**Kick-off: solar mecanum-wheel robot car kit**

Our school catalogue needs a teaching kit. It is a small solar robot car on four mecanum wheels, with a camera and a solar panel that both tilt under power. Pupils build it, program it and take it apart again, so parts must be easy to replace. We plan 3,000 a year. Factory cost should stay under €60, with tooling recovered over the first two years.

**Size.** It must fit a storage bay 240 mm long, 200 mm wide and 250 mm high, with camera and panel at any aim. Mass with cells: at most 1.2 kg.

**Driving.** Indoors on hard floors. It drives ahead and sideways and spins on the spot. It should reach 0.5 m/s ahead on the level and climb a 5° ramp. Keep 10 mm clear under the body for taped-down cables.

**Power.** Schools already hold protected 18650 cells, 18.4 mm across and 68 mm long. Use two in series (7.4 V), removable. One charge must give 2 hours of lessons at an average of 7 W.

**Sun.** One hour of full sun should add 10 minutes of driving, also with the car switched off. The panel tilts at least 50° either way from level and keeps its aim without power. Charging must stop when the cells are outside 0 to 45 °C.

**Senses.** Live picture over Wi-Fi, with the camera tilting at least 50° up and down. The car detects obstacles ahead, follows a dark line 20 mm wide, obeys an infrared handset and can beep.

**Teaching.** The controller must take boards in the Arduino UNO R3 header layout, which our courses use. Two pupils should finish the build in three hours with hand tools and no soldering. No plugging mistake may damage a board.

# The design

**What the car must withstand**

I size the drive for 1.2 kg, the mass limit. A 5° ramp takes 1.2 × 9.81 × sin 5° = 1.03 N. Rolling resistance, taken as 5% of the weight, adds 0.59 N. Shared by four wheels of 30 mm radius, that is 1.62 × 30 / 4 = 12 N mm each. If the car rocks onto two wheels, each carries 5.9 N.

**Design decisions**

1. **Flat plates for the body.** A moulded tub would need a large tool, paid off over only 6,000 cars. Fifteen laser-cut plates of 3 mm acrylic need none, and they insulate the boards. The tooling money goes into the wheels, whose curved shapes flat sheet can't give. In the tilt brackets the plates join by tabs, with a screw running into a nut trapped in a T-slot, so pupils can undo them. Slots are 3.25 mm wide because the sheet varies from 2.85 to 3.15 mm.

2. **Two decks, 40 mm apart.** Motors, line sensor and ranger sit between them. Boards, battery and camera stand on top. A single deck above the motors would need long hangers for the line sensor, which must look from close to the floor. The lower deck is 15 mm above the floor, and its lowest screw heads are at 12.1 mm. Both decks reach 2.5 mm ahead of the ranger's cans. If they ended 10 mm further back, the cans would meet a wall first.

3. **Four plastic 1:48 gearmotors.** Metal gearmotors with encoders would steer more accurately, but the cost aim rules them out. Each motor gives 20 N mm continuously against the 12 needed, and 80 N mm stalled. On the level each wheel needs 4.4 N mm, so the no-load 200 rpm falls to about 189 rpm, or 0.59 m/s. With the motor cans pointing inward, a wheelbase of 136 mm leaves about 29 mm between them for a standoff.

4. **Aluminium motor mounts.** Each gearbox bolts to a 23 × 5 × 25 mm block, and the gearbox's peg sets the axle height. Two M3 screws, 18 mm apart in 3.2 mm holes, limit the steering error to 0.2 / 18 rad, about 0.6°. The motor's acetal shaft carries the wheel 19.5 mm outside the gearbox. On two wheels the bending stress is greatest at the shaft's 4 mm neck inside the gearbox, where about 0.8 of the moment remains: 5.9 × 19.5 × 0.8 / 6.3 = 15 MPa. Floor contact 8 mm off the wheel's middle and a sideways push of 2.7 N at stall about double that, to some 31 MPa against acetal's yield stress of about 60. Fatigue at the neck's sharp shoulder isn't in this sum and has to be worked out.

5. **Split wheels with hard-cored rollers.** A one-piece hub would need eighteen slanted pin holes. Two ABS halves instead close over nine steel pins, in slots that open toward the joint. A TPU roller running straight on its pin would drag when the car goes sideways. Each TPU tyre is therefore moulded over an acetal core, whose ends stand 0.3 mm proud and take the thrust. Left-hand and right-hand wheels stand on opposite diagonals.

6. **Panel on posts, turning about its middle.** The deck is full, so a 160 × 110 mm, 2.5 W panel stands above the boards. Four 62 mm posts leave about 16 mm over the shield's plugs for the leads to bend.
   - A hinge at the panel's edge would load the servo with 0.12 × 9.81 × 55 = 65 N mm when level, above its continuous 60.
   - With the axis under the middle, the worst moment is 0.12 × 9.81 × 21.5 × sin 60° = 22 N mm.

7. **Friction holds the panel's aim.** A worm drive would hold too, but it would be a second kind of drive to buy. A spring on the idle pivot presses the arm between two steel shims with 4 N/mm × 4.5 mm = 18 N. With an assumed friction coefficient of 0.19 this holds 2 × 0.19 × 18 × 3.75, about 26 N mm, if the arm slips on both shims. If the outer shim slips on its 7 mm washer instead, 0.19 × 18 × (3.75 + 3) = 23 N mm is left. The servo then needs at most 22 + 26 = 48 N mm of its 60. At the 0.4 that handbooks give for dry acrylic on steel it would need about 76, which it can give only briefly. The friction has to be measured before release and the spring's free length set to suit. Windows take about 23 g out of the carrier. Filled in, they would add 4 N mm and use up the holding margin.

8. **The same tilt drive for the camera.** Servo, horn and pivot bush are common to both axes, which saves part kinds. The 24 g camera needs under 5 N mm. It sits above the ranger, not ahead of it, to save length.

9. **Three eyes for the line.** They stand 13.5 mm apart. On a centred 20 mm line the outer two see floor, and a drift of 3.5 mm brings one over the line.

10. **One stack for control.** The controller has UNO R3 sockets. A shield on top carries the motor bridges, supplies and ports. The battery lead has a 10 A plug for the 5 A drawn when wheel motors and servos all start. The battery plug fits only its own socket. The charging plug fits no other socket, but it also slides onto the five bare pins of the line sensor and of its port on the shield, which is part of the miss below. A two-pin panel plug of the charging plug's 2.5 mm pitch could enter the five-pin charging socket, so the panel has a three-pin plug of 2 mm pitch, which enters no other socket. Its middle pin stays empty: a motor's two-pin plug pushed into the panel's socket reaches only one live pin.

11. **Charging ahead of the switch.** The charger feeds the cells while the car is off. Its lead carries two 1 A fuses and a thermistor beside one cell, by which the charger stops outside 0 to 45 °C.

12. **Leads that survive handling.** Motor leads rise through a 28 × 12 mm slot, and those of the ranger and line sensor through a 16 mm hole. A tie on each motor keeps a pull off its solder tabs. The panel's lead is tied to the carrier, and the camera's lead hangs slack for tilting.

**Making**

- Fifteen plates: laser-cut from one sheet thickness.
- Hub halves in two hands and hub caps: moulded in ABS, with 1° draft.
- Roller cores and couplers: moulded in acetal. Tyres: TPU, moulded over the cores.
- Motor mounts: sawn from aluminium bar, drilled and tapped.
- Panel posts and pivot bushes: turned from brass. Friction spring: coiled from stainless wire.
- Six circuit boards: FR4, soldered at the factory.
- Bought: gearmotors, servos, ranger, camera module, solar panel, charger, battery box, cells, roller pins, standoffs, shims, connectors, leads, fasteners and an infrared handset matched to the receiver board.

**Assembly and service**

1. The factory closes the wheels, because 36 loose rollers would eat lesson time. It also solders the leads to the motors, panel and battery box.
2. Bolt the mounts to the motors and screw them to the lower deck.
3. Add the line sensor, standoffs and the front plate with its ranger.
4. Build up the upper deck with camera, small boards, battery box and posts. Feed the leads through and screw it down.
5. Fit the controller and shield, then plug in the leads.
6. Add the platform with its charger and tilt bracket, then the carrier. Press the panel onto hook-and-loop pads; it peels off to reach the carrier's screws.
7. Push on couplers and wheels, fit the caps and drive the axle screws. Insert the cells last.

**Check against the brief**

| Target | Verdict |
|---|---|
| €60 factory cost | Not costed; to be done before release, with the tooling spread over 6,000 cars |
| 240 × 200 × 250 mm | Met: 217 × 174 × 220 mm at the worst aims |
| 1.2 kg | About 1.05 kg estimated; to be weighed |
| 0.5 m/s, 5° ramp | To be tested: calculated 0.59 m/s, and 12 of 20 N mm on the ramp, with 6 V at the motors and all four wheels gripping |
| Sideways and spin | To be tested; tyre drag is uncertain |
| 10 mm clearance | Met: 12.1 mm |
| Two 18650 cells, removable | Met: the box takes two of 18.4 × 68 mm under a snap-on lid |
| 2 hours at 7 W | Met with cells of 2.6 Ah: 7.4 × 2.6 / 7 = 2.7 h |
| 10 minutes per hour of sun | 0.25 A × 7.4 V × 60 / 7 W = 16 minutes; to be tested |
| Tilt of 50° each way | Met: 60° on both axes |
| Panel holds its aim | To be tested: 23 to 26 against 22 N mm, a thin margin |
| Charging only at 0 to 45 °C | Provided; to be tested, as one cell is sensed |
| Picture, obstacles, handset, beep | Provided, with the handset loose in the box; to be tested |
| 20 mm line | To be tested, with the eyes 12.5 mm above the floor |
| UNO R3 layout | Met by the controller, but the motor shield fills its sockets; a course board takes the shield's place, and the car then can't drive. Question to the buyer: must it? And do the course boards send 5 V signals? The controller's pins take only 3.3 V |
| Three-hour build, no soldering | To be tested |
| Parts easy to replace | To be tested: screws and plugs undo, but the axle screws' threads in the acetal shafts may wear with each rebuild |
| No harmful plugging mistake | Missed |

The miss comes from the plain jumper plugs and their bare headers. Ports of equal size share a pin-out, so swapped leads find the right supply, but a reversed four-way plug swaps 5 V and ground. The charging plug, pushed onto the line sensor's header or port, puts up to 8.4 V on pins meant for 3.3 V. Before release, keyed plugs must replace the plain ones on every jumper and servo lead, with headers that take no plug of another pin-out. The shield's rows of pins, some only 3.7 mm apart, must be spread to make room for these headers, so the shield's layout and the routes of its leads have to be worked out anew.

Other weak spots:

- The battery box's small switch bears the 5 A starting peak only briefly. Its contacts could overheat beside the cells or weld shut, so a switch rated for at least 5 A DC must replace it before release. The box's end bay is only 12.7 mm long, so the new switch's place and wiring have to be worked out.
- Steady hard driving at 2 A empties the cells in 1.3 hours.
- Nothing keeps reversed cells from the charger, as only the shield has protection. The box needs contacts that a reversed cell can't touch.
- At 60° the carrier clears the platform's edge by only 0.8 mm, so the servo library that we supply must accept no larger angle. Pupils' code that goes round the library can still drive the carrier against the edge, so a stop and a cut-off for the stalled servo have to be worked out.
- An edge at a height between the decks, such as a chair's rung, meets the ranger's cans first. A guard that leaves their beams free must be added.
- Without encoders the car drifts.

Five changes required before release are not in the model yet: it still has the plain jumper and servo plugs with their headers on closely spaced rows of pins, and the battery box's small switch and flat contacts, and it lacks the ranger's guard and the panel's stop with its servo cut-off.

design.py (build123d, millimetres) builds the pieces and their assembly, and ends with product, the parts list, where each made piece names the folder of its shop programs. Its other words: bodies: what moves as one, the first standing still; joins: how the copies of a body hold; joints: a tree, each at 0 in the pose drawn; couples: gears, screws, belts and cables; rolls: how it runs on the floor; springs: their two ends; cables: drawn only; order: each copy with the way it comes from, and how far; show: about six seconds of the product at work; along: threaded on before the wire is fixed; yearly: how many are made in a year; spec: the ratings, loads, sizes and flows of such a product; drives: what moves each axis. Part 1 of 3:

FILE: design.py
"""Solar robot car on four mecanum wheels, with a tilting camera and a tilting panel.

The car drives toward -y and its left side is +x.
"""
from functools import cache
from math import acos, cos, pi, radians, sin, tan

from build123d import *


# ---------------------------------------------------------------- plates and their joints
SHEET = 3  # extruded acrylic to ISO 7823-2, 2.85 to 3.15 thick
M3_CLEAR, M3_CLOSE, M2_CLEAR = 3.4, 3.2, 2.4
M3, M3_PITCH, TAP_DRILL, TAP_LEAD = 3, 0.5, 2.5, 2
SLOT_PLAY = 0.25
TAB, TAB_LEAD_IN = 10, 0.6
NUT_SLOT = (5.7, 2.6)  # takes an ISO 4032 M3 nut
LOCKNUT_SLOT = (NUT_SLOT[0], 4.2)  # takes an ISO 10511 M3 nut
NUT_WEB = 3  # acrylic between a plate's edge and its trapped nut
SCREW_REACH, LOCK_SCREW_REACH = 4.8, 6.8  # depth of a T-slot beyond that web
CORNER, WINDOW_CORNER = 2, 1
SPACER, WASHER = 1.5, 0.5
WIRE, POWER_WIRE, THIN_WIRE, WIRE_BEND = 1.3, 1.8, 1, 4.5  # over the insulation of 24, 20 and 28 AWG
DRAFT, LEAD_IN, SLIP_PLAY = 1, 0.4, 0.2  # of the moulded pieces
UP = (Align.CENTER, Align.CENTER, Align.MIN)
DOWN = (Align.CENTER, Align.CENTER, Align.MAX)

# ---------------------------------------------------------------- chassis
WHEEL_R, TRACK, WHEELBASE = 30, 144, 136
LOWER_DECK_Z, DECK_GAP = 15, 40
FLOOR = LOWER_DECK_Z + SHEET
UPPER_DECK_Z = FLOOR + DECK_GAP
DECK = UPPER_DECK_Z + SHEET
DECK_SIDE = [(43, -115, 6), (53, -68, 8), (53, -54, 8), (45.5, -35, 8), (45.5, 38, 8), (53, 58, 8), (53, 70, 8),
             (45, 101.5, 4), (38, 101.5, 3), (34, 94, 3)]  # x, y and corner radius, from nose to tail
STANDOFFS = [(side * x, y) for x, y in ((42, -94), (40.5, 0), (41.5, 97)) for side in (-1, 1)]
STANDOFF_AF = 4.7
SIGHT_HOLE, SIGHT_X = 7, 41
FRONT_CABLE_HOLE, FRONT_CABLE_Y = 16, -50
REAR_CABLE_SLOT, REAR_CABLE_Y = (28, 12), 35

# ---------------------------------------------------------------- TT gear motor and its mount
BOX_W, BOX_T, BOX_NOSE, BOX_TAIL, BOX_WALL = 22.5, 18.8, 11.3, -26.3, 1.2
BOX_SPLIT = BOX_T / 2
CRADLE_END, CAN_END, CAN_D, CAN_FLAT, BRUSH_CAP = -37, -46.5, 20, 15, 5
STRAP_HOOK_X, STRAP_W, STRAP_T = -32, 9, 0.7
TIE_X, TIE_W, TIE_T, TIE_CORNER, TIE_HEAD = -42, 2.5, 1, 6, (4.7, 3.6, 5)
SOLDER_TAB_X, SOLDER_TAB_PITCH = CAN_END - 2, 12
SHAFT_D, SHAFT_FLAT, SHAFT_OUT = 5.4, 3.7, 9  # TT motor's shaft
BOLT_X, BOLT_PITCH, LUG_X, PEG_X, PEG_D = -20.5, 17.5, 14.3, -11, 4  # TT motor's mounting
CLOSING_SCREWS = [(-24, 5.8), (-24, -5.8)]
MODULE, GEAR_BACKLASH = 0.5, 0.16
MOTOR_PINION, CROWN, SMALL_GEAR, LARGE_GEAR, LAST_PINION, OUTPUT_GEAR = 8, 24, 15, 30, 9, 36
GEAR_PIN_X, GEAR_PIN_D = -MODULE * (SMALL_GEAR + LARGE_GEAR) / 2, 2
SPUR_RATIO, OUTPUT_RATIO, CROWN_RATIO = LARGE_GEAR / SMALL_GEAR, OUTPUT_GEAR / LAST_PINION, CROWN / MOTOR_PINION
MOTOR_X = 33.7  # the gearbox's inboard face
MOUNT, MOUNT_X, PEG_HOLE = (23, 5, 25), -16, 4.2
MOUNT_SCREW_PITCH, MOUNT_THREAD = 18, 7
MOUNT_BOLTS = [(BOLT_X - MOUNT_X, WHEEL_R - FLOOR + way * BOLT_PITCH / 2) for way in (-1, 1)]
MOUNT_PEG = (PEG_X - MOUNT_X, WHEEL_R - FLOOR)

# ---------------------------------------------------------------- mecanum wheel, z outward from its middle plane
ROLLERS, ROLLER_ANGLE, ROLLER_CIRCLE = 9, 45, 24.7
ROLLER_L, ROLLER_END_R = 24, 4.05
ROLLER_R = WHEEL_R - ROLLER_CIRCLE
ROLLER_END_PLAY, ROLLER_SIDE_PLAY = 0.3, 0.5
CORE_R, CORE_END_R, CORE_PROUD, CORE_LAND = 3, 2.1, 0.3, 3  # the roller's hard core
TYRE_L = ROLLER_L - 2 * CORE_PROUD
CORE_SIDE = [(CORE_END_R, TYRE_L / 2), (CORE_R, 0), (CORE_END_R, -TYRE_L / 2)]
PIN_D, PIN_L, PIN_L_TOLERANCE, PIN_PLAY, ROLLER_BORE = 2, 28, 0.1, 0.05, 2.2
FUNNEL_Y, FUNNEL = 9.7, [(1.75, 4), (1.7, 6.8), (0.9, 9.2)]  # lead-in of a pin's slot as radius and height
FLANGE = [(26, 7.5), (24.6, 11.8), (20.5, 14.1), (14.6, 12.9)]  # radius and height of the dished face
# The lobes stay about 1 inside the rollers; play and load take 0.25 of that.
LOBE_CIRCLE, LOBE_TURN, LOBE_Z, LOBE_SLOPE, LOBE_SIZE, LOBE_BLEND = 24.3, 20, 8.6, 20, (4.7, 6.6), 2
LOBE_ROWS = [(1.04, -13), (1.02, -7), (1, -1.5), (0.97, 1.4), (0.88, 3.4), (0.69, 4.7), (0.4, 5.5), (0.1, 5.8)]
DRUM_R, DRUM_BORE_R, GROOVE_R, GROOVE_TOP = 18.4, 16.6, 23, 11.6
HUB_FLOOR, HUB_WALL, DRUM_DEPTH = 6.5, 2, 14
HUB_SCREWS, HUB_SCREW_CIRCLE, HUB_POST_D, TAPPING_PILOT = 3, 12.2, 4.8, 1.7
LIP_R, LIP_H, LEDGE_HOLE_R = 14.8, 1.2, 8
DOWEL_D, DOWEL_L = 3, 3.5
SPRUE_D, HUB_BORE, GATE_CIRCLE, GATE_ANGLE = 3.4, 3.5, 11.5, 60
BOSS_D, HEX_AF, HEX_L = 11.5, 7, 7.5
SHAFT_END = MOTOR_X + BOX_T + SHAFT_OUT - TRACK / 2
COUPLER_D, COUPLER_SOCKET, COUPLER_WEB, AXLE_HOLE = 9, 8, 1.5, 2.5
BOSS_END = SHAFT_END + COUPLER_WEB
AXLE_SEAT = BOSS_END + HEX_L + 2.5
CAP_D, CAP_Z, CAP_H, CAP_FLOOR, CAP_RIB, CAP_SPOKES = 29, HUB_FLOOR + HUB_WALL, 4, 1.4, 1.2, 5
CAP_FORK_R, CAP_FORK_ANGLE = 7, 18
CAP_GAP = 0.6  # round the cap's rim, for the stub of its gate
CAP_PLAY, CAP_BOSS_R, CAP_BOSS_L, CAP_WELL_R, CAP_WELL_FLOOR = 0.15, 3.45, 6.9, 2.25, 1.5
# name, side, y, hand of the rollers, angle at which the wheel stands
WHEELS = [("front left", 1, -WHEELBASE / 2, 1, 13), ("rear right", -1, WHEELBASE / 2, 1, 33),
          ("front right", -1, -WHEELBASE / 2, -1, 29), ("rear left", 1, WHEELBASE / 2, -1, 20)]

# ---------------------------------------------------------------- micro servo and the two tilt brackets
SERVO_L, SERVO_W, SERVO_EARS, SERVO_EAR_T, SERVO_HOLE_PITCH = 22.8, 12.2, 32.3, 2.5, 27.8  # 13 g micro servo
SERVO_BELOW, SERVO_ABOVE, SERVO_COLLAR_D, SERVO_COLLAR_TOP, SERVO_LEAD_Z = 15.9, 6.8, 11.6, 10.8, -11.9
SPLINE_D, SPLINE_TEETH, SPLINE_TOP, SPLINE_THREAD = 4.8, 21, 13.8, 4
SERVO_MID = (SERVO_W - SERVO_L) / 2
SERVO_HOLES = [SERVO_MID + way * SERVO_HOLE_PITCH / 2 for way in (-1, 1)]
HORN_HUB, HORN_T, HORN_HOLE = 7, 1.5, 13
CHEEK_X, ARM_X = 25, 16  # inner faces
SERVO_X = CHEEK_X + SHEET + SERVO_EAR_T
HORN_Z = SERVO_X - ARM_X  # the horn's blade lies on the arm's inner face
CHEEK_W, CHEEK_TAB, CHEEK_TAB_PITCH = 34, 7, 19
BUSH_D, BUSH_JOURNAL, BUSH_BORE, BUSH_END_PLAY, BUSH_HOLE, BUSH_CHAMFER = 7, 4.7, 3.2, 0.5, 5, 0.3
SHIM, SHIM_RELIEF = (10, 5, BUSH_END_PLAY), 1  # DIN 988 shim ring, and its distance from the bush's shoulder
# The panel's friction spring presses with 18 N and so holds 26 N mm; the panel's weight turns it with 22 at most.
SPRING_D, SPRING_WIRE, SPRING_COILS, SPRING_FREE = 9.2, 0.9, 2.5, 10
SPRING_L = CHEEK_X - ARM_X - SHEET - SHIM[2]
BUSH_BODY = SPRING_L - SHIM_RELIEF
BUSH_L = CHEEK_X - ARM_X + BUSH_END_PLAY
TILT_RANGE = 60

CAMERA_Y, CAMERA_Z, CAMERA_TILT = -80.5, 101, 4
CAMERA_BASE, CAMERA_BASE_Z = (60, 38), DECK + SPACER
CAMERA_BASE_SCREWS = [(x, CAMERA_Y + y) for x in (-18.5, 18.5) for y in (-10.5, 10.5)]
CAMERA_DROP, CAMERA_CHEEK_TOP = CAMERA_Z - CAMERA_BASE_Z - SHEET, 18
FACE, FACE_Y, FACE_Z, FACE_TAB_PITCH, FACE_NUT_WEB = (44, 53), -10.5, 4, 35, 2  # from the tilt axis
CRADLE_DEPTH, FACE_SCREW_REACH = 19, 5.6
FACE_WINDOWS = [(26, 36.5), (16, 48)]
CAMERA_BOARD, CAMERA_HOLES = (28, 49), [(x, y) for x in (-11.25, 11.25) for y in (-21.75, 21.75)]
LENS_Y, LENS_BASE, LENS_PAD, LENS_H = 14.5, 8.6, 1.3, 6
LATCH, FLEX_Z, FLEX_T = (17, 4.5, 2), 0.9, 0.3
LATCH_Y, CAMERA_HEADER = -1.5, (-11.3, 8.9, 4, 90)

POST_L, POST_THREAD, POST_CHAMFER, POST_PITCH = 62, 7, 0.4, (69, 70)
PANEL_TILT = 58
PANEL_Y, PANEL_Z = 5, 160  # the panel's tilt axis
POSTS = [(a * POST_PITCH[0] / 2, PANEL_Y + b * POST_PITCH[1] / 2) for a in (-1, 1) for b in (-1, 1)]
PLATFORM, PLATFORM_CORNER, PLATFORM_Z = (78, 79), 3, DECK + POST_L
PLATFORM_CABLE_SLOT, PLATFORM_CABLE_Y = (24, 9), 27
PANEL_DROP, PANEL_CHEEK_TOP, PANEL_CHEEK_W = PANEL_Z - PLATFORM_Z - SHEET, 14, 30
ARM_W, ARM_FOOT, ARM_TOP, ARM_BOTTOM, ARM_TAB_PITCH, ARM_CORNER = 50, 34, 18, 7, 30, 5
CARRIER, CARRIER_CORNER = (156, 108), 6
CARRIER_CABLE_HOLE, CARRIER_CABLE_X = 16, 66
MIDDLE_WINDOW, SIDE_WINDOW, SIDE_WINDOW_PITCH = (22, 84), (40, 30), (96, 54)
LEAD_TIE_X, LEAD_TIE_SLOT, LEAD_TIE_WEB = -48, (3.5, 3), 6
PAD, PAD_PITCH = (20, 10, 2), (110, 96)  # hook and loop: the panel peels off to bare the carrier's screws
PANEL, PANEL_CELLS = (160, 110, 2.5), (6, 4)
FIELD, COLUMN_GAP, ROW_GAP, BUS_GAP = 24.5, 1.5, 1, 3.5  # a cell's side, and the gaps between cells
PANEL_PAD_X = 70  # solder pads on the panel's back
COUNTERSINK = 6.8  # takes an ISO 10642 M3 head
CHARGER, CHARGER_Y, CHARGER_HOLE_PITCH, CHARGER_LIFT = (28, 40), -2, 32, 3
CHARGER_INPUT, CHARGER_OUTPUT, PANEL_PINS, CHARGING_PINS = (-9, 8), (5, 8), 3, 5  # the panel's middle pin stays empty

# ---------------------------------------------------------------- sensors, boards and battery
PCB, PCB_M3, PCB_M2, PCB_PIN_HOLE = 1.6, 3.2, 2.2, 1
PITCH, PIN_SQUARE, PIN_LENGTH, PIN_TAIL, HEADER_H, STRIP_H, PLUG_L, ELBOW = 2.54, 0.64, 6, 2.8, 2.5, 8.5, 14, 1.5
GRIP = 0.04  # by which a contact is sprung on its pin or in its slot
SENSOR_PLATE_W, SENSOR_PLATE_Y, SENSOR_TAB_PITCH = 58, -100, 35
RANGER_Z, RANGER_BOARD, RANGER_HOLES, RANGER_CAN_D, RANGER_CAN_L, RANGER_PITCH = 47, (45, 20), (41, 17), 16, 12.5, 26
RANGER_CAN_HOLE, RANGER_NOTCH = 16.5, (11, 21)
RANGER_MOUTH, RANGER_FLOOR, RANGER_LINER = 12.8, 5, 0.4
RANGER_HEADER = (-1.5 * PITCH, 1.5 - RANGER_BOARD[1] / 2, 4, 0)
LINE_BOARD, LINE_Y, LINE_LIFT = (42, 30), -84, 6
LINE_HOLES, LINE_HEADER = [(-16, 10), (16, 10)], (-2 * PITCH, 11, 5, 0)
LINE_EYE_PITCH, LINE_EYE_Y, LINE_EYE, LINE_EYE_PINS = 13.5, -10, (10.2, 5.8, 11.5), (5.5, PITCH)
LINE_WINDOW = (39.2, 7)
LINE_EYES = [(k * LINE_EYE_PITCH, LINE_EYE_Y) for k in (-1, 0, 1)]
MODULE_X, MODULE_Y, MODULE_BOARD = 37, -45.5, (26, 24)
MODULE_HOLES, MODULE_HEADER = [(6, -8), (6, 8)], (7, PITCH, 3, -90)
CONTROLLER_BOARD, CONTROLLER_CENTRE, CONTROLLER_LIFT = (70, 53), (-2, -0.5), 15
CONTROLLER_HOLES = [(-33, 18.1), (-33, -9.6), (20.5, 22), (20.5, -23)]
CONTROLLER_Z = DECK + CONTROLLER_LIFT
SHIELD_BOARD, SHIELD_CENTRE = (58, 53), (-8, -0.5)
SHIELD_Z = CONTROLLER_Z + PCB + STRIP_H + HEADER_H
# Rows of pins: x and y of pin 1, count, direction. The stack is that of the Arduino UNO R3.
STACK = {"analog": (-30.5, 23.5, 6, 0), "power": (-12.7, 23.5, 8, 0), "low": (-30.5, -24.8, 8, 0), "high": (-8.6, -24.8, 10, 0)}
PORT_X = -34.5
PORTS = {name: (PORT_X, y, pins, 0) for name, y, pins in (
    ("camera servo", 11, 3), ("panel servo", 7.3, 3), ("receiver", -20.5, 3), ("buzzer", -16.5, 3),
    ("camera", -4.5, 4), ("ranger", -8.5, 4), ("line", -12.5, 5))}
# JST XH, PH and VH sockets with 2 pins: pitch, length, width, height, pin and hole
JST_XH, JST_PH, JST_VH = (2.5, 7.4, 5.8, 7, 0.64, 1), (2, 5.9, 4.5, 6, 0.5, 0.75), (3.96, 7.86, 6.8, 3.2, 1.14, 1.7)
JST_WALL, JST_FLOOR, JST_PROUD, JST_TAIL = 0.6, 1.5, 1.5, 3.4
VH_TAIL, VH_POST, VH_MATED, VH_BACK, VH_RAMP = 3.7, 10.9, 16.5, 2, (4.5, 1.7, 9.4)
SOCKET_X = 15.5
BATTERY_SOCKET = (SOCKET_X, 21)
MOTOR_SOCKETS = {wheel[0]: (SOCKET_X, 6.5 - 6 * k) for k, wheel in enumerate(WHEELS)}
BATTERY_BOX, BATTERY_Y, BATTERY_WALL, BATTERY_SCREW_PITCH = (90, 42, 22), 67.5, 1.5, 44
BATTERY_LATCH, BATTERY_LATCH_Z = (9, 2.4), 18
CELL_D, CELL_L, CELL_PITCH = 18.4, 68, 19.2  # protected 18650 cell
CONTACT_W, CONTACT_T, CELL_SPRING, CONTACT_RIB = 9, 0.4, 4, (1.3, 1.6)
CELL_Z = BATTERY_WALL + CELL_D / 2
BAY_START = BATTERY_WALL - BATTERY_BOX[0] / 2
BAY_END = BAY_START + 2 * CONTACT_T + CELL_SPRING + CELL_L
KNOB, SLIDER = (3, 3, 6), (5, 4.4, 1)
SWITCH, SWITCH_X, SWITCH_TRAVEL = (12, 5, 6), 36.5, 3
BAY_SIDE, WIRE_WAY = BATTERY_BOX[1] / 2 - BATTERY_WALL, 3.5
OUTLET, OUTLET_X, OUTLET_Z, BATTERY_LEAD_Z, CHARGING_LEAD_Z = (2.2, 13), 40.5, 8.5, 12.5, 5.3
FUSE, PLUS_FUSE_AT, TAP_FUSE_X = (6.1, 2.7, 2.7), (37, -2), -30
THERMISTOR, THERMISTOR_X = (6, 3, 3), 15


# ================================================================ features of the acrylic plates
def cut_holes(points, d):
    with Locations(*points):
        Circle(d / 2, mode=Mode.SUBTRACT)


def cut_slots(points, length, upright=False):
    with Locations(*points):
        Rectangle(length + SLOT_PLAY, SHEET + SLOT_PLAY, rotation=90 * upright, mode=Mode.SUBTRACT)


def tab_outline(width, length):
    with BuildSketch() as outline:
        Rectangle(width, length)
        chamfer(outline.vertices(), TAB_LEAD_IN)
    return outline.sketch


def add_tabs_and_nut_slot(edge, turn, tab, pitch, web, reach, nut=NUT_SLOT):
    """Two tabs stand out of an edge; between them a T-slot leads a screw to a trapped nut."""
    with Locations(Location(edge, turn)):
        with Locations((-pitch / 2, 0), (pitch / 2, 0)):
            add(tab_outline(tab, 2 * (SHEET - SLOT_PLAY)))
        Rectangle(M3 + SLOT_PLAY, 2 * reach, mode=Mode.SUBTRACT)
        with Locations((0, web + nut[1] / 2)):
            Rectangle(*nut, mode=Mode.SUBTRACT)


def cut_seats(x, tab, pitch):
    """Slots and screw holes for a pair of upright plates whose inner faces are x from the middle."""
    middles = (-x - SHEET / 2, x + SHEET / 2)
    cut_slots([(m, way * pitch / 2) for m in middles for way in (-1, 1)], tab, upright=True)
    cut_holes([(m, 0) for m in middles], M3_CLEAR)


def deck_outline():
    corners = DECK_SIDE + [(-x, y, r) for x, y, r in reversed(DECK_SIDE)]
    with BuildSketch() as outline:
        Polygon(*[(x, y) for x, y, _ in corners], align=None)
        for x, y, r in corners:
            fillet(outline.vertices().sort_by_distance((x, y, 0))[0], r)
        cut_holes(STANDOFFS, M3_CLEAR)
        cut_slots([(way * SENSOR_TAB_PITCH / 2, SENSOR_PLATE_Y - SHEET / 2) for way in (-1, 1)], TAB)
    return outline.sketch


MOUNT_SCREWS = [(side * (MOTOR_X - MOUNT[1] / 2), y + (MOUNT_X if y > 0 else -MOUNT_X) + way * MOUNT_SCREW_PITCH / 2)
                for _, side, y, _, _ in WHEELS for way in (-1, 1)]
LINE_SCREWS = [(x, LINE_Y + y) for x, y in LINE_HOLES]
MODULE_SCREWS = [(side * (MODULE_X - x), MODULE_Y + y) for side in (-1, 1) for x, y in MODULE_HOLES]
BATTERY_SCREWS = [(way * BATTERY_SCREW_PITCH / 2, BATTERY_Y) for way in (-1, 1)]
CHARGER_SCREWS = [(0, CHARGER_Y + way * CHARGER_HOLE_PITCH / 2) for way in (-1, 1)]
CARRIER_SCREWS = [(way * (ARM_X + SHEET / 2), 0) for way in (-1, 1)]


def make_lower_deck():
    with BuildPart() as deck:
        with BuildSketch():
            add(deck_outline())
            cut_holes(MOUNT_SCREWS, M3_CLOSE)  # they set the wheels parallel within 0.7 degrees
            cut_holes(LINE_SCREWS, M3_CLEAR)
            with Locations((0, LINE_Y + LINE_EYE_Y)):  # window for the line sensor's eyes
                RectangleRounded(*LINE_WINDOW, WINDOW_CORNER, mode=Mode.SUBTRACT)
        extrude(amount=SHEET)
    return deck.part


def make_upper_deck():
    with BuildPart() as deck:
        with BuildSketch():
            add(deck_outline())
            cut_holes(POSTS + CONTROLLER_HOLES + CAMERA_BASE_SCREWS + MODULE_SCREWS + BATTERY_SCREWS, M3_CLEAR)
            cut_holes([(side * SIGHT_X, -WHEELBASE / 2) for side in (-1, 1)], SIGHT_HOLE)
            cut_holes([(side * (CHEEK_X + SHEET / 2), CAMERA_Y) for side in (-1, 1)], SIGHT_HOLE)  # room for the cheek screws
            cut_holes([(0, FRONT_CABLE_Y)], FRONT_CABLE_HOLE)
            with Locations((0, REAR_CABLE_Y)):
                SlotOverall(*REAR_CABLE_SLOT, mode=Mode.SUBTRACT)
        extrude(amount=SHEET)
    return deck.part


def make_sensor_plate():
    middle = RANGER_Z - FLOOR
    with BuildPart() as plate:
        with BuildSketch():
            Rectangle(SENSOR_PLATE_W, DECK_GAP - SLOT_PLAY, align=(Align.CENTER, Align.MIN))
            with Locations((0, DECK_GAP / 2)), GridLocations(SENSOR_TAB_PITCH, 0, 2, 1):
                add(tab_outline(TAB, DECK_GAP + 2 * (SHEET - SLOT_PLAY)))
            with Locations((0, middle)):
                with GridLocations(RANGER_PITCH, 0, 2, 1):
                    Circle(RANGER_CAN_HOLE / 2, mode=Mode.SUBTRACT)
                with GridLocations(*RANGER_HOLES, 2, 2):
                    Circle(M2_CLEAR / 2, mode=Mode.SUBTRACT)
            with Locations((0, DECK_GAP)):
                Rectangle(*RANGER_NOTCH, align=(Align.CENTER, Align.MAX), mode=Mode.SUBTRACT)
        extrude(amount=SHEET)
    return plate.part


def make_camera_base():
    with BuildPart() as base:
        with BuildSketch():
            RectangleRounded(*CAMERA_BASE, CORNER)
            cut_seats(CHEEK_X, CHEEK_TAB, CHEEK_TAB_PITCH)
            cut_holes([(x, y - CAMERA_Y) for x, y in CAMERA_BASE_SCREWS], M3_CLEAR)
        extrude(amount=SHEET)
    return base.part


def cheek(width, drop, top, corner, servo):
    """An upright of a tilt bracket, with the tilt axis at its origin."""
    with BuildPart() as plate:
        with BuildSketch() as outline:
            with Locations((0, top)):
                Rectangle(width, top + drop, align=(Align.CENTER, Align.MAX))
            fillet(outline.vertices().group_by(Axis.Y)[-1], corner)
            add_tabs_and_nut_slot((0, -drop), 0, CHEEK_TAB, CHEEK_TAB_PITCH, NUT_WEB, NUT_WEB + SCREW_REACH)
            if servo:
                with Locations((0, SERVO_MID)):
                    Rectangle(SERVO_W + 2 * SLOT_PLAY, SERVO_L + 2 * SLOT_PLAY, mode=Mode.SUBTRACT)
                    SlotCenterToCenter(SERVO_HOLE_PITCH, M2_CLEAR, rotation=90, mode=Mode.SUBTRACT)
            else:
                cut_holes([(0, 0)], M3_CLEAR)
        extrude(amount=SHEET)
    return plate.part


def make_camera_servo_cheek():
    return cheek(CHEEK_W, CAMERA_DROP, CAMERA_CHEEK_TOP, CORNER, servo=True)


def make_camera_idle_cheek():
    return cheek(CHEEK_W, CAMERA_DROP, CAMERA_CHEEK_TOP, CORNER, servo=False)


def make_panel_servo_cheek():
    return cheek(PANEL_CHEEK_W, PANEL_DROP, PANEL_CHEEK_TOP, PANEL_CHEEK_TOP, servo=True)


def make_panel_idle_cheek():
    return cheek(PANEL_CHEEK_W, PANEL_DROP, PANEL_CHEEK_TOP, PANEL_CHEEK_TOP, servo=False)


def cut_pivot(servo, horn_holes):
    if servo:
        cut_holes([(0, 0)], HORN_HUB + SLOT_PLAY)
        cut_holes(horn_holes, M2_CLEAR)
    else:
        cut_holes([(0, 0)], BUSH_HOLE)


def cradle_side(servo):
    with BuildPart() as side:
        with BuildSketch() as outline:
            with Locations((FACE_Y, FACE_Z)):
                Rectangle(CRADLE_DEPTH, FACE[1], align=(Align.MIN, Align.CENTER))
            fillet(outline.vertices().group_by(Axis.X)[-1], CORNER)
            add_tabs_and_nut_slot((FACE_Y, FACE_Z), -90, TAB, FACE_TAB_PITCH, FACE_NUT_WEB, FACE_SCREW_REACH)
            cut_pivot(servo, [(0, -HORN_HOLE), (0, HORN_HOLE)])
        extrude(amount=SHEET)
    return side.part


def make_cradle_servo_side():
    return cradle_side(servo=True)


def make_cradle_idle_side():
    return cradle_side(servo=False)


def make_cradle_face():
    with BuildPart() as face:
        with BuildSketch():
            RectangleRounded(*FACE, CORNER)
            for window in FACE_WINDOWS:
                RectangleRounded(*window, WINDOW_CORNER, mode=Mode.SUBTRACT)
            cut_seats(ARM_X, TAB, FACE_TAB_PITCH)
            cut_holes(CAMERA_HOLES, M2_CLEAR)
        extrude(amount=SHEET)
    return face.part


def make_platform():
    with BuildPart() as platform:
        with BuildSketch():
            RectangleRounded(*PLATFORM, PLATFORM_CORNER)
            cut_seats(CHEEK_X, CHEEK_TAB, CHEEK_TAB_PITCH)
            cut_holes([(x, y - PANEL_Y) for x, y in POSTS + CHARGER_SCREWS], M3_CLEAR)
            with Locations((0, PLATFORM_CABLE_Y - PANEL_Y)):
                SlotOverall(*PLATFORM_CABLE_SLOT, mode=Mode.SUBTRACT)
        extrude(amount=SHEET)
    return platform.part


def panel_arm(servo):
    with BuildPart() as arm:
        with BuildSketch() as outline:
            Polygon((-ARM_FOOT / 2, -ARM_BOTTOM), (ARM_FOOT / 2, -ARM_BOTTOM), (ARM_W / 2, ARM_TOP), (-ARM_W / 2, ARM_TOP), align=None)
            fillet(outline.vertices().group_by(Axis.Y)[0], ARM_CORNER)
            add_tabs_and_nut_slot((0, ARM_TOP), 180, TAB, ARM_TAB_PITCH, NUT_WEB, NUT_WEB + LOCK_SCREW_REACH, LOCKNUT_SLOT)
            cut_pivot(servo, [(-HORN_HOLE, 0), (HORN_HOLE, 0)])
        extrude(amount=SHEET)
    return arm.part


def make_panel_servo_arm():
    return panel_arm(servo=True)


def make_panel_idle_arm():
    return panel_arm(servo=False)


def make_panel_carrier():
    with BuildPart() as carrier:
        with BuildSketch():
            RectangleRounded(*CARRIER, CARRIER_CORNER)
            RectangleRounded(*MIDDLE_WINDOW, ARM_CORNER, mode=Mode.SUBTRACT)
            with GridLocations(*SIDE_WINDOW_PITCH, 2, 2):
                RectangleRounded(*SIDE_WINDOW, ARM_CORNER, mode=Mode.SUBTRACT)
            cut_seats(ARM_X, TAB, ARM_TAB_PITCH)
            cut_holes([(side * CARRIER_CABLE_X, 0) for side in (-1, 1)], CARRIER_CABLE_HOLE)  # room behind the panel's pads
            with GridLocations(-2 * LEAD_TIE_X, LEAD_TIE_WEB + LEAD_TIE_SLOT[1], 2, 2):  # at both ends, so that it fits either way round
                Rectangle(*LEAD_TIE_SLOT, mode=Mode.SUBTRACT)
        extrude(amount=SHEET)
    return carrier.part


# ================================================================ metal pieces
def make_motor_mount():
    with BuildPart() as mount:
        Box(*MOUNT, align=UP)
        with BuildSketch(Plane.XZ):
            with Locations(*MOUNT_BOLTS):
                Circle(M3_CLOSE / 2)
            with Locations(MOUNT_PEG):  # the TT motor's peg sets the axle's height
                Circle(PEG_HOLE / 2)
        extrude(amount=MOUNT[1], both=True, mode=Mode.SUBTRACT)
        with GridLocations(MOUNT_SCREW_PITCH, 0, 2, 1):
            add(tapped_hole(MOUNT_THREAD), mode=Mode.SUBTRACT)
    return mount.part


def tapped_hole(depth):
    """M3, rising from z = 0, with the tapping drill's hole beyond it."""
    with BuildPart() as hole:
        Cylinder(M3 / 2, depth, align=UP)
        Cylinder(TAP_DRILL / 2, depth + TAP_LEAD, align=UP)
    return hole.part


def hexagon_bar(length):
    with BuildPart() as bar:
        Cylinder(STANDOFF_AF / 2 + POST_CHAMFER, length, align=UP)
        chamfer(bar.edges().filter_by(GeomType.CIRCLE), POST_CHAMFER + 0.05)
        with BuildSketch():
            RegularPolygon(STANDOFF_AF / 2, 6, major_radius=False)
        extrude(amount=length, mode=Mode.INTERSECT)
    return bar.part


def make_panel_post():
    with BuildPart() as post:
        add(hexagon_bar(POST_L))
        with Locations(Location(), Location((0, 0, POST_L), (180, 0, 0))):
            add(tapped_hole(POST_THREAD), mode=Mode.SUBTRACT)
    return post.part


def make_pivot_bush():
    with BuildPart() as bush:
        Cylinder(BUSH_D / 2, BUSH_BODY, align=UP)
        Cylinder(BUSH_JOURNAL / 2, BUSH_L, align=UP)
        chamfer(bush.edges().filter_by(GeomType.CIRCLE).sort_by(Axis.Z)[-1], BUSH_CHAMFER)
        Hole(BUSH_BORE / 2)
    return bush.part


def make_friction_spring():
    return sleeve(SPRING_D, SPRING_D - 2 * SPRING_WIRE, SPRING_L)


# ================================================================ mecanum wheel
def on_roller(along, across):
    """A point beside a roller's axis, as (way round the wheel, height)."""
    c, s = cos(radians(ROLLER_ANGLE)), sin(radians(ROLLER_ANGLE))
    return along * c - across * s, along * s + across * c


def lean(height):
    return height * tan(radians(DRAFT))


def revolved(*points):
    """A body of revolution about z, from (radius, height) corners."""
    with BuildPart() as body:
        with BuildSketch(Plane.XZ):
            Polygon(*points, align=None)
        revolve()
    return body.part


@cache
def lobe():
    normal = (0, -sin(radians(LOBE_SLOPE)), cos(radians(LOBE_SLOPE)))
    with BuildPart() as dome:
        for size, rise in LOBE_ROWS:
            with BuildSketch(Plane((LOBE_CIRCLE, 0, LOBE_Z + rise), x_dir=(1, 0, 0), z_dir=normal)):
                Ellipse(LOBE_SIZE[0] * size, LOBE_SIZE[1] * size)
        loft()
    return dome.part


@cache
def roller_pocket(reach):
    """Room for one roller and a slot with a funnel for the end of its pin, all open toward the wheel's middle plane."""
    end, seat = ROLLER_L / 2 + ROLLER_END_PLAY, PIN_L / 2 + 2 * PIN_PLAY
    slot = PIN_D / 2 + PIN_PLAY
    corner, heel = on_roller(end, ROLLER_END_R + ROLLER_SIDE_PLAY), on_roller(seat, -slot)
    tail = on_roller(-7, ROLLER_R + ROLLER_SIDE_PLAY - 0.3)
    with BuildPart() as pocket:
        with BuildSketch(Plane.YZ.offset(DRUM_R + 0.6)):
            with BuildLine():
                Polyline(corner, on_roller(end, -end - 1.5), tail)
                ThreePointArc(tail, on_roller(0, ROLLER_R + ROLLER_SIDE_PLAY), corner)
            make_face()
        extrude(amount=reach)
        with BuildSketch(Plane.YZ.offset(ROLLER_CIRCLE)):
            Polygon(on_roller(end - 2, slot), (heel[0] + lean(heel[1] - 4), 4), heel, on_roller(seat, slot), align=None)
        side = extrude(amount=2 * slot, both=True, mode=Mode.PRIVATE)
        with BuildSketch(Plane.XZ):
            top, wide = on_roller(seat, slot)[1], slot + lean(on_roller(seat, slot)[1]) / 2
            with Locations((ROLLER_CIRCLE, 0)):
                Polygon((-wide, 0), (wide, 0), (slot, top), (-slot, top), align=None)
        add(side & extrude(amount=WHEEL_R, both=True, mode=Mode.PRIVATE))
        with Locations((ROLLER_CIRCLE, FUNNEL_Y)):
            add(revolved((0, FUNNEL[0][1]), *FUNNEL, (0, FUNNEL[-1][1])))
    return pocket.part


@cache
def flange_groove():
    """Cores the flange out from the rollers' side."""
    with BuildPart() as groove:
        add(revolved((DRUM_R, 0), (GROOVE_R, 0), (GROOVE_R - lean(GROOVE_TOP), GROOVE_TOP - 1), (GROOVE_R - 1.5, GROOVE_TOP),
                     (DRUM_R + 0.8, GROOVE_TOP), (DRUM_R + lean(GROOVE_TOP), GROOVE_TOP - 0.6)))
    return groove.part


@cache
def lobed_flange():
    with BuildPart() as flange:
        with BuildSketch(Plane.XZ):
            with BuildLine():
                Polyline(FLANGE[-1], (0, FLANGE[-1][1]), (0, 0), (FLANGE[0][0] + 0.3, 0), FLANGE[0])
                Spline(*FLANGE, tangents=((-0.04, 1), (-1, -0.5)))
            make_face()
        revolve()
        with PolarLocations(0, ROLLERS, LOBE_TURN):
            add(lobe())
        Box(3 * WHEEL_R, 3 * WHEEL_R, WHEEL_R, align=DOWN, mode=Mode.SUBTRACT)
        lobes, dish = flange.faces().filter_by(GeomType.BSPLINE), flange.faces().filter_by(lambda f: f.geom_type in (GeomType.REVOLUTION, GeomType.CONE))
        fillet([edge for edge in lobes.edges() if edge in dish.edges()], LOBE_BLEND)
        add(flange_groove(), mode=Mode.SUBTRACT)
        with PolarLocations(0, ROLLERS):
            add(roller_pocket(WHEEL_R), mode=Mode.SUBTRACT)
    return flange.part


def outer_hub_hollow():
    with BuildPart() as hollow:
        Cone(DRUM_BORE_R, DRUM_BORE_R - lean(HUB_FLOOR), HUB_FLOOR, align=UP)
    return hollow.part


def hex_socket():
    with BuildPart() as socket:
        with BuildSketch(Plane.XY.offset(BOSS_END)):
            RegularPolygon((HEX_AF + SLIP_PLAY) / 2, 6, major_radius=False)
        extrude(amount=HEX_L + 0.5, taper=DRAFT / 2)
    return socket.part


@cache
def outer_hub():
    with BuildPart() as hub:
        add(lobed_flange())
        add(outer_hub_hollow(), mode=Mode.SUBTRACT)
        with Locations((0, 0, CAP_Z)):
            Cone(CAP_D / 2 + CAP_GAP, CAP_D / 2 + CAP_GAP + lean(2 * CAP_H), 2 * CAP_H, align=UP, mode=Mode.SUBTRACT)
        with Locations((0, 0, BOSS_END)):
            Cone(BOSS_D / 2, BOSS_D / 2 + lean(HUB_FLOOR - BOSS_END), HUB_FLOOR - BOSS_END, align=UP)
        add(hex_socket(), mode=Mode.SUBTRACT)
        with Locations((0, 0, AXLE_SEAT)):
            Cone(CAP_BOSS_R + CAP_PLAY, CAP_BOSS_R + CAP_PLAY + lean(CAP_Z - AXLE_SEAT), CAP_Z - AXLE_SEAT, align=UP, mode=Mode.SUBTRACT)
        Hole(HUB_BORE / 2)
        with PolarLocations(HUB_SCREW_CIRCLE, HUB_SCREWS):
            Cone(HUB_POST_D / 2, HUB_POST_D / 2 + lean(HUB_FLOOR), HUB_FLOOR, align=UP)
            Cone(TAPPING_PILOT / 2 + lean(HUB_FLOOR) / 2, TAPPING_PILOT / 2, HUB_FLOOR + 0.3, align=UP, mode=Mode.SUBTRACT)
        tip = DOWEL_D / 2 - lean(DOWEL_L)
        with Locations((-HUB_SCREW_CIRCLE, 0)):  # the dowel clocks the inner hub before the pins reach their slots
            add(revolved((0, -DOWEL_L), (tip - LEAD_IN, -DOWEL_L), (tip, LEAD_IN - DOWEL_L), (DOWEL_D / 2 + lean(HUB_FLOOR), HUB_FLOOR), (0, HUB_FLOOR)))
    return hub.part


@cache
def inner_hub():
    with BuildPart() as hub:
        add(lobed_flange())
        with Locations((0, 0, HUB_WALL)):
            Cone(DRUM_BORE_R, DRUM_BORE_R + lean(DRUM_DEPTH), DRUM_DEPTH, align=UP, mode=Mode.SUBTRACT)
        Cone(LEDGE_HOLE_R, LEDGE_HOLE_R + lean(HUB_WALL), HUB_WALL, align=UP, mode=Mode.SUBTRACT)
        lip = DRUM_BORE_R - SLIP_PLAY / 2  # centres the two halves on each other
        add(revolved((LIP_R, 0), (LIP_R + 0.05, -LIP_H), (lip - 0.3, -LIP_H), (lip - 0.02, 0.3 - LIP_H), (lip, 0)))
        with PolarLocations(HUB_SCREW_CIRCLE, HUB_SCREWS):
            Hole(AXLE_HOLE / 2)
        with Locations((-HUB_SCREW_CIRCLE, 0)):
            Hole((DOWEL_D + SLIP_PLAY) / 2)
        with PolarLocations(GATE_CIRCLE, 1, GATE_ANGLE):  # foot of the sprue
            Cone(SPRUE_D / 2, SPRUE_D / 2 + lean(LIP_H), LIP_H, align=DOWN)
    return hub.part


def other_hand(piece):
    with BuildPart() as hub:
        mirror(piece, about=Plane.XZ)
    return hub.part


def make_outer_hub_a():
    return outer_hub()


def make_outer_hub_b():
    return other_hand(outer_hub())


def make_inner_hub_a():
    return inner_hub()


def make_inner_hub_b():
    return other_hand(inner_hub())


def make_roller_core():
    """It runs on the pin, and its ends stand out of the tyre and take the thrust; its belly keys the tyre."""
    mouth = ROLLER_BORE / 2 + 0.6 * lean((ROLLER_L - CORE_LAND) / 2)
    end = [(ROLLER_BORE / 2, CORE_LAND / 2), (mouth, ROLLER_L / 2), (CORE_END_R - lean(CORE_PROUD), ROLLER_L / 2)]
    with BuildPart() as core:
        add(revolved(*end, *CORE_SIDE, *[(r, -z) for r, z in reversed(end)]))
    return core.part


def make_roller():
    edge = TYRE_L / 2 - 2 * lean(ROLLER_END_R - CORE_END_R)
    top, bottom = (ROLLER_END_R, edge), (ROLLER_END_R, -edge)
    with BuildPart() as roller:
        with BuildSketch(Plane.XZ) as section:
            with BuildLine():
                Polyline(top, *CORE_SIDE, bottom)
                ThreePointArc(bottom, (ROLLER_R, 0), top)
            make_face()
            fillet(section.vertices().group_by(Axis.X)[-1], LEAD_IN)
        revolve()
    return roller.part


def cap_ribs():
    """One of the five spokes, forked toward the rim."""
    fork, rim, spread = CAP_FORK_R, (CAP_D - CAP_RIB) / 2, CAP_FORK_ANGLE
    with BuildPart() as spoke:
        for start, end in [((CAP_BOSS_R - 0.5, 0), (fork, 0))] + [((fork, 0), (rim * cos(radians(spread)), way * rim * sin(radians(spread)))) for way in (-1, 1)]:
            with BuildSketch(Plane.XY.offset(CAP_FLOOR)):
                with Locations(Location(((start[0] + end[0]) / 2, end[1] / 2), Vector(1, 0).get_signed_angle(Vector(end) - Vector(start), Vector(0, 0, 1)))):
                    Rectangle((Vector(end) - Vector(start)).length + 0.3, CAP_RIB)
            extrude(amount=CAP_H - CAP_FLOOR - 0.3, taper=2 * DRAFT)
    return spoke.part


def make_hub_cap():
    """The axle screw lies at the bottom of its well and clamps cap, hub and coupler to the motor's shaft."""
    r, foot = CAP_D / 2, -CAP_BOSS_L
    seat = foot + CAP_WELL_FLOOR
    with BuildPart() as cap:
        add(revolved((AXLE_HOLE / 2, foot), (CAP_BOSS_R, foot), (CAP_BOSS_R + lean(-foot), 0), (r, 0), (r - lean(CAP_H), CAP_H),
                     (r - CAP_RIB, CAP_H), (r - CAP_RIB - 0.1, CAP_FLOOR), (CAP_BOSS_R + 0.1, CAP_FLOOR), (CAP_BOSS_R, CAP_H),
                     (CAP_WELL_R + lean(CAP_H - seat) / 2, CAP_H), (CAP_WELL_R, seat), (AXLE_HOLE / 2, seat)))
        with PolarLocations(0, CAP_SPOKES):
            add(cap_ribs())
    return cap.part


def shaft_section(play=0):
    with BuildSketch() as section:
        Circle((SHAFT_D + play) / 2)
        Rectangle(SHAFT_FLAT + play, 2 * SHAFT_D, mode=Mode.INTERSECT)
    return section.sketch


def make_coupler():
    """Stands on its shoulder: the hexagon above, the socket for the TT motor's shaft below."""
    length = COUPLER_SOCKET + COUPLER_WEB
    with BuildPart() as coupler:
        Cone(COUPLER_D / 2 - lean(length), COUPLER_D / 2, length, align=DOWN)
        with BuildSketch():
            RegularPolygon(HEX_AF / 2, 6, major_radius=False)
        extrude(amount=HEX_L, taper=DRAFT / 2)
        chamfer(coupler.faces().sort_by(Axis.Z)[-1].edges(), LEAD_IN)
        with BuildSketch(Plane.XY.offset(-length)):
            add(shaft_section(SLIP_PLAY))
        extrude(amount=COUPLER_SOCKET, taper=DRAFT / 2, mode=Mode.SUBTRACT)
        Hole(AXLE_HOLE / 2)
    return coupler.part


# ================================================================ circuit boards
def row_pins(row):
    x, y, count, turn = row
    return [(x + k * PITCH * cos(radians(turn)), y + k * PITCH * sin(radians(turn))) for k in range(count)]


def socket_pins(sockets, kind, count=2):
    return [(x + (k - (count - 1) / 2) * kind[0], y) for x, y in sockets for k in range(count)]


def board(size, centre=(0, 0), holes=(), hole_d=PCB_M3, rows=(), pins=()):
    with BuildPart() as pcb:
        with BuildSketch():
            with Locations(centre):
                RectangleRounded(*size, CORNER)
            if holes:
                cut_holes(holes, hole_d)
            cut_holes([pin for row in rows for pin in row_pins(row)] + list(pins), PCB_PIN_HOLE)
        extrude(amount=PCB)
    return pcb.part


def make_controller_board():
    return board(CONTROLLER_BOARD, CONTROLLER_CENTRE, CONTROLLER_HOLES, rows=STACK.values())


def make_shield_board():
    with BuildPart() as shield:
        add(board(SHIELD_BOARD, SHIELD_CENTRE, socket_pins(MOTOR_SOCKETS.values(), JST_PH), JST_PH[5], rows=[*STACK.values(), *PORTS.values()]))
        with Locations(*socket_pins([BATTERY_SOCKET], JST_VH)):
            Hole(JST_VH[5] / 2)
    return shield.part


def make_camera_board():
    return board(CAMERA_BOARD, holes=CAMERA_HOLES, hole_d=PCB_M2, rows=[CAMERA_HEADER])


def make_line_board():
    pins = [(x + a * LINE_EYE_PINS[0] / 2, y + b * LINE_EYE_PINS[1] / 2) for x, y in LINE_EYES for a in (-1, 1) for b in (-1, 1)]
    return board(LINE_BOARD, holes=LINE_HOLES, rows=[LINE_HEADER], pins=pins)


def make_buzzer_board():
    return board(MODULE_BOARD, holes=MODULE_HOLES, rows=[MODULE_HEADER])


def make_receiver_board():
    return board(MODULE_BOARD, holes=MODULE_HOLES, rows=[MODULE_HEADER])


# ================================================================ bought: connectors, with pin 1 at the origin, but the JST ones centred on their pins
def along_row(count, y=0, z=0):
    return Locations(*[(k * PITCH, y, z) for k in range(count)])


def add_bar(count, height, y=0, z=0):
    with Locations(((count - 1) * PITCH / 2, y, z)):
        Box(count * PITCH, PITCH, height, align=UP)


def make_pin_header(count):
    with BuildPart() as header:
        add_bar(count, HEADER_H)
        with along_row(count, z=-PIN_TAIL):
            Box(PIN_SQUARE, PIN_SQUARE, PIN_TAIL + HEADER_H + PIN_LENGTH, align=UP)
    return header.part


def make_angled_header(count):
    with BuildPart() as header:
        add_bar(count, PITCH, y=ELBOW + PITCH / 2)
        with along_row(count, z=-PIN_TAIL):
            Box(PIN_SQUARE, PIN_SQUARE, PIN_TAIL + (PITCH + PIN_SQUARE) / 2, align=UP)
        with along_row(count, z=PITCH / 2):
            Box(PIN_SQUARE, ELBOW + PITCH + PIN_LENGTH, PIN_SQUARE, align=(Align.CENTER, Align.MIN, Align.CENTER))
    return header.part


def make_socket_strip(count):
    with BuildPart() as strip:
        add_bar(count, STRIP_H)
        with along_row(count):
            Box(PIN_SQUARE, PIN_SQUARE, PIN_TAIL, align=DOWN)
        with along_row(count, z=STRIP_H):
            Box(PIN_SQUARE - GRIP, PIN_SQUARE - GRIP, PIN_LENGTH + 0.5, align=DOWN, mode=Mode.SUBTRACT)
    return strip.part


def make_jumper_plug(count):
    with BuildPart() as plug:
        add_bar(count, PLUG_L)
        with along_row(count):
            Box(PIN_SQUARE - GRIP, PIN_SQUARE - GRIP, PIN_LENGTH + 0.5, align=UP, mode=Mode.SUBTRACT)
        with along_row(count, y=-PITCH / 2, z=5):  # windows of the contacts' catches
            Box(1.5, 0.8, 4, align=UP, mode=Mode.SUBTRACT)
    return plug.part


def make_jst_socket(kind, count=2):
    pitch, length, width, height, pin, _ = kind
    length += (count - 2) * pitch
    with BuildPart() as socket:
        Box(length, width, height, align=UP)
        with Locations((0, 0, JST_FLOOR)):
            Box(length - 2 * JST_WALL, width - 2 * JST_WALL, height, align=UP, mode=Mode.SUBTRACT)
            Box((count - 1) * pitch, width, height, align=(Align.CENTER, Align.MAX, Align.MIN), mode=Mode.SUBTRACT)  # keyway
        with Locations((0, 0, -JST_TAIL)), GridLocations(pitch, 0, count, 1):
            Box(pin, pin, JST_TAIL + height - 1.5, align=UP)
    return socket.part


def make_jst_plug(kind, count=2):
    pitch, length, width, height, pin, _ = kind
    length += (count - 2) * pitch
    with BuildPart() as plug:
        with Locations((0, 0, JST_FLOOR)):
            Box(length - 2 * JST_WALL, width - 2 * JST_WALL, height - JST_FLOOR + JST_PROUD, align=UP)
            Box((count - 1) * pitch - 0.2, width / 2, height - JST_FLOOR, align=(Align.CENTER, Align.MAX, Align.MIN))  # key
            with GridLocations(pitch, 0, count, 1):
                Box(pin - GRIP, pin - GRIP, height - 2, align=UP, mode=Mode.SUBTRACT)
    return plug.part


def make_power_socket():
    pitch, length, width, height, pin, _ = JST_VH
    with BuildPart() as socket:
        with Locations((0, VH_BACK)):
            Box(length, width, height, align=(Align.CENTER, Align.MAX, Align.MIN))
            Box(*VH_RAMP, align=(Align.CENTER, Align.MIN, Align.MIN))  # the lock's ramp lets the plug on one way round only
        with Locations((0, 0, -VH_TAIL)), GridLocations(pitch, 0, 2, 1):
            Box(pin, pin, VH_TAIL + VH_POST, align=UP)
    return socket.part

def make_power_plug():
    pitch, length, width, height, pin, _ = JST_VH
    with BuildPart() as plug:
        with Locations((0, VH_BACK - SLIP_PLAY, height)):
            Box(length, width - SLIP_PLAY, VH_MATED - height, align=(Align.CENTER, Align.MAX, Align.MIN))
        with Locations((0, VH_BACK - SLIP_PLAY, VH_RAMP[2] + 1)):  # the latch and its root
            Box(VH_RAMP[0], VH_RAMP[1] + 2 * SLIP_PLAY, 1.5, align=(Align.CENTER, Align.MIN, Align.MIN))
            with Locations((0, VH_RAMP[1] + 2 * SLIP_PLAY)):
                Box(VH_RAMP[0], 1, 9, align=(Align.CENTER, Align.MIN, Align.CENTER))
        with GridLocations(pitch, 0, 2, 1):
            Box(pin - GRIP, pin - GRIP, VH_POST + 1, align=UP, mode=Mode.SUBTRACT)
    return plug.part


# ================================================================ bought: TT gear motor, the wheel's side toward +z
def can_section(grow=0):
    with BuildSketch() as section:
        Circle(CAN_D / 2 + grow)
        Rectangle(2 * CAN_D, CAN_FLAT + 2 * grow, mode=Mode.INTERSECT)
    return section.sketch


def across_motor(x):
    return Plane((x, 0, BOX_SPLIT), x_dir=(0, 1, 0), z_dir=(1, 0, 0))


def gearbox_shell(keep):
    length, middle = BOX_NOSE - BOX_TAIL, (BOX_NOSE + BOX_TAIL) / 2
    bolts = [(BOLT_X, way * BOLT_PITCH / 2) for way in (-1, 1)]
    with BuildPart() as shell:
        with Locations((middle, 0)):
            Box(length, BOX_W, BOX_T, align=UP)
        fillet(shell.edges().filter_by(Axis.Z).group_by(Axis.X)[-1], 5)
        with BuildSketch(across_motor(BOX_TAIL)):
            add(can_section(BOX_WALL))
        extrude(amount=CRADLE_END - BOX_TAIL)
        with BuildSketch(Plane.XY.offset(BOX_WALL)):
            with Locations((middle, 0)):
                RectangleRounded(length - 2 * BOX_WALL, BOX_W - 2 * BOX_WALL, 3.8)
            cut_holes(bolts + CLOSING_SCREWS, 4.8)
        extrude(amount=BOX_T - 2 * BOX_WALL, mode=Mode.SUBTRACT)
        with BuildSketch(across_motor(BOX_TAIL)):
            add(can_section())
        extrude(amount=CRADLE_END - BOX_TAIL, mode=Mode.SUBTRACT)
        with BuildSketch(across_motor(BOX_TAIL)):
            Circle(3)
        extrude(amount=3, mode=Mode.SUBTRACT)
        with Locations((STRAP_HOOK_X, 0, BOX_SPLIT)):  # lugs for the strap
            with Locations((0, 0, CAN_FLAT / 2 + BOX_WALL + 0.35), (0, 0, -CAN_FLAT / 2 - BOX_WALL - 0.35)):
                Box(2.5, 5, STRAP_T)
        with Locations((LUG_X, 0, BOX_SPLIT)):  # lug at the nose
            Box(LUG_X - BOX_NOSE, 5.4, 3, align=(Align.MAX, Align.CENTER, Align.CENTER))
            Cylinder(2.7, 3)
            Hole(M3 / 2)
        with Locations((0, 0, BOX_T)):
            Cylinder(4.5, 0.4, align=UP)  # ring round the shaft
        with Locations((PEG_X, 0)):
            Cylinder(PEG_D / 2, 2, align=DOWN)  # locating peg
        with Locations((GEAR_PIN_X, 0)):
            Cylinder(2, 5, align=UP)  # seat of the crown gear
        with Locations((GEAR_PIN_X, 0, 0.5)):
            Cylinder(GEAR_PIN_D / 2, BOX_T - 1, align=UP, mode=Mode.SUBTRACT)
        with Locations(*bolts):
            Hole(M3 / 2)
        with Locations(*[(x, y, BOX_T) for x, y in CLOSING_SCREWS]):
            CounterBoreHole(0.9, 1.8, 1.2, 15)
        Hole(SHAFT_D / 2 + 0.05)
        split(bisect_by=Plane.XY.offset(BOX_SPLIT), keep=keep)
    return shell.part


def make_gearbox_inner_shell():
    return gearbox_shell(Keep.BOTTOM)


def make_gearbox_outer_shell():
    return gearbox_shell(Keep.TOP)


def make_motor_can():
    with BuildPart() as can:
        with BuildSketch(across_motor(BOX_TAIL)):
            add(can_section())
        extrude(amount=CAN_END - BOX_TAIL)
        with BuildSketch(across_motor(BOX_TAIL)):
            Circle(3)
        extrude(amount=1.6)
        with BuildSketch(across_motor(BOX_TAIL - 0.8)):  # bore of the magnets
            Circle(6.8)
        extrude(amount=CAN_END - BOX_TAIL, mode=Mode.SUBTRACT)
        with Locations(across_motor(0)):
            Hole(1.03, 60)
    return can.part


def make_brush_cap():
    with BuildPart() as cap:
        with BuildSketch(across_motor(CAN_END)):
            add(can_section())
        extrude(amount=-BRUSH_CAP)
        fillet(cap.faces().sort_by(Axis.X)[0].edges(), 1)
        with BuildSketch(across_motor(CAN_END)):
            Circle(4.5)
        extrude(amount=-BRUSH_CAP - 1.5)
        with BuildSketch(across_motor(CAN_END)):
            Circle(3.5)
        extrude(amount=1 - BRUSH_CAP, mode=Mode.SUBTRACT)
        with BuildSketch(across_motor(CAN_END)):
            Circle(1.03)
        extrude(amount=-BRUSH_CAP - 1, mode=Mode.SUBTRACT)
        with Locations(*[(SOLDER_TAB_X, way * SOLDER_TAB_PITCH / 2, BOX_SPLIT - CAN_FLAT / 2) for way in (-1, 1)]):
            Box(2, 0.5, 2, align=DOWN)
    return cap.part


def make_motor_strap():
    inside, end = CAN_FLAT + 2 * BOX_WALL, CAN_END - BRUSH_CAP - 1.5
    with BuildPart() as strap:
        with BuildSketch(Plane.XZ) as band:
            with Locations((STRAP_HOOK_X + 4, BOX_SPLIT)):
                Rectangle(STRAP_HOOK_X + 4 - end + STRAP_T, inside + 2 * STRAP_T, align=(Align.MAX, Align.CENTER))
                Rectangle(STRAP_HOOK_X + 4 - end, inside, align=(Align.MAX, Align.CENTER), mode=Mode.SUBTRACT)
            fillet(band.vertices().group_by(Axis.X)[1], 3)
            fillet(band.vertices().group_by(Axis.X)[0], 3 + STRAP_T)
        extrude(amount=STRAP_W / 2, both=True)
        with Locations((STRAP_HOOK_X, 0, BOX_SPLIT)):
            Box(2.5, 5.2, 2 * BOX_T, mode=Mode.SUBTRACT)
    return strap.part


def make_cable_tie():
    """Round can, strap and both wires, which it presses on the can: a pull on the lead doesn't reach the solder tabs."""
    inside = (CAN_D, CAN_FLAT + 2 * (BOX_WALL + STRAP_T))
    with BuildPart() as tie:
        with BuildSketch(across_motor(TIE_X)):
            RectangleRounded(inside[0] + 2 * TIE_T, inside[1] + 2 * TIE_T, TIE_CORNER + TIE_T)
            RectangleRounded(*inside, TIE_CORNER, mode=Mode.SUBTRACT)
        extrude(amount=TIE_W / 2, both=True)
        with Locations((TIE_X, CAN_D / 2 + TIE_T, BOX_SPLIT)):
            Box(*TIE_HEAD, align=(Align.CENTER, Align.MIN, Align.CENTER))
    return tie.part


def make_lead_tie():
    """Through two slots; it holds the panel's lead against the carrier's underside, which lies on z = 0."""
    inside = (LEAD_TIE_WEB, SHEET + WIRE)
    with BuildPart() as tie:
        with BuildSketch(Plane.YZ):
            with Locations((0, (SHEET - WIRE) / 2)):
                RectangleRounded(inside[0] + 2 * TIE_T, inside[1] + 2 * TIE_T, TIE_T)
                Rectangle(*inside, mode=Mode.SUBTRACT)
        extrude(amount=TIE_W / 2, both=True)
        with Locations(Location((0, 0, -WIRE - TIE_T), (-90, 0, 0))):
            Box(*TIE_HEAD, align=(Align.CENTER, Align.MIN, Align.CENTER))
    return tie.part


def gear_teeth(count, turn=0):
    """Involute teeth of 20 degrees, the first one along x turned by so many pitches."""
    pitch_r = MODULE * count / 2
    base, root, tip = pitch_r * cos(radians(20)), pitch_r - 1.2 * MODULE, pitch_r + 0.8 * MODULE
    involute = lambda r: tan(acos(min(base / r, 1))) - acos(min(base / r, 1))
    half = lambda r: (pi * MODULE / 2 - GEAR_BACKLASH) / (2 * pitch_r) + involute(pitch_r) - involute(r)
    flank = [(r, half(r)) for r in (root, pitch_r, tip)]
    tooth = [(r, -a) for r, a in flank] + flank[::-1]
    with BuildSketch() as teeth:
        Polygon(*[(r * cos(a + 2 * pi * (k + turn) / count), r * sin(a + 2 * pi * (k + turn) / count))
                  for k in range(count) for r, a in tooth], align=None)
    return teeth.sketch


def add_gear(count, low, high, turn=0):
    extrude(Pos(0, 0, low) * gear_teeth(count, turn), amount=high - low)


def make_rotor():
    """Along z, which is the motor's axis, with the gearbox's shaft at z = 0."""
    with BuildPart() as rotor:
        with Locations((0, 0, CAN_END - BRUSH_CAP - 0.8)):
            Cylinder(1, 33, align=UP)
        with BuildSketch(Plane.XY.offset(CAN_END + 3)):  # three wound poles
            Circle(6.4)
            with PolarLocations(5.5, 3):
                Rectangle(4, 1.6, mode=Mode.SUBTRACT)
        extrude(amount=13)
        with Locations((0, 0, CAN_END - BRUSH_CAP + 1.2)):
            Cylinder(2, 5, align=UP)  # commutator
        crown_pitch = GEAR_PIN_X - MODULE * CROWN / 2
        add_gear(MOTOR_PINION, crown_pitch - 2.5, crown_pitch + 1, 0.5)
    return rotor.part
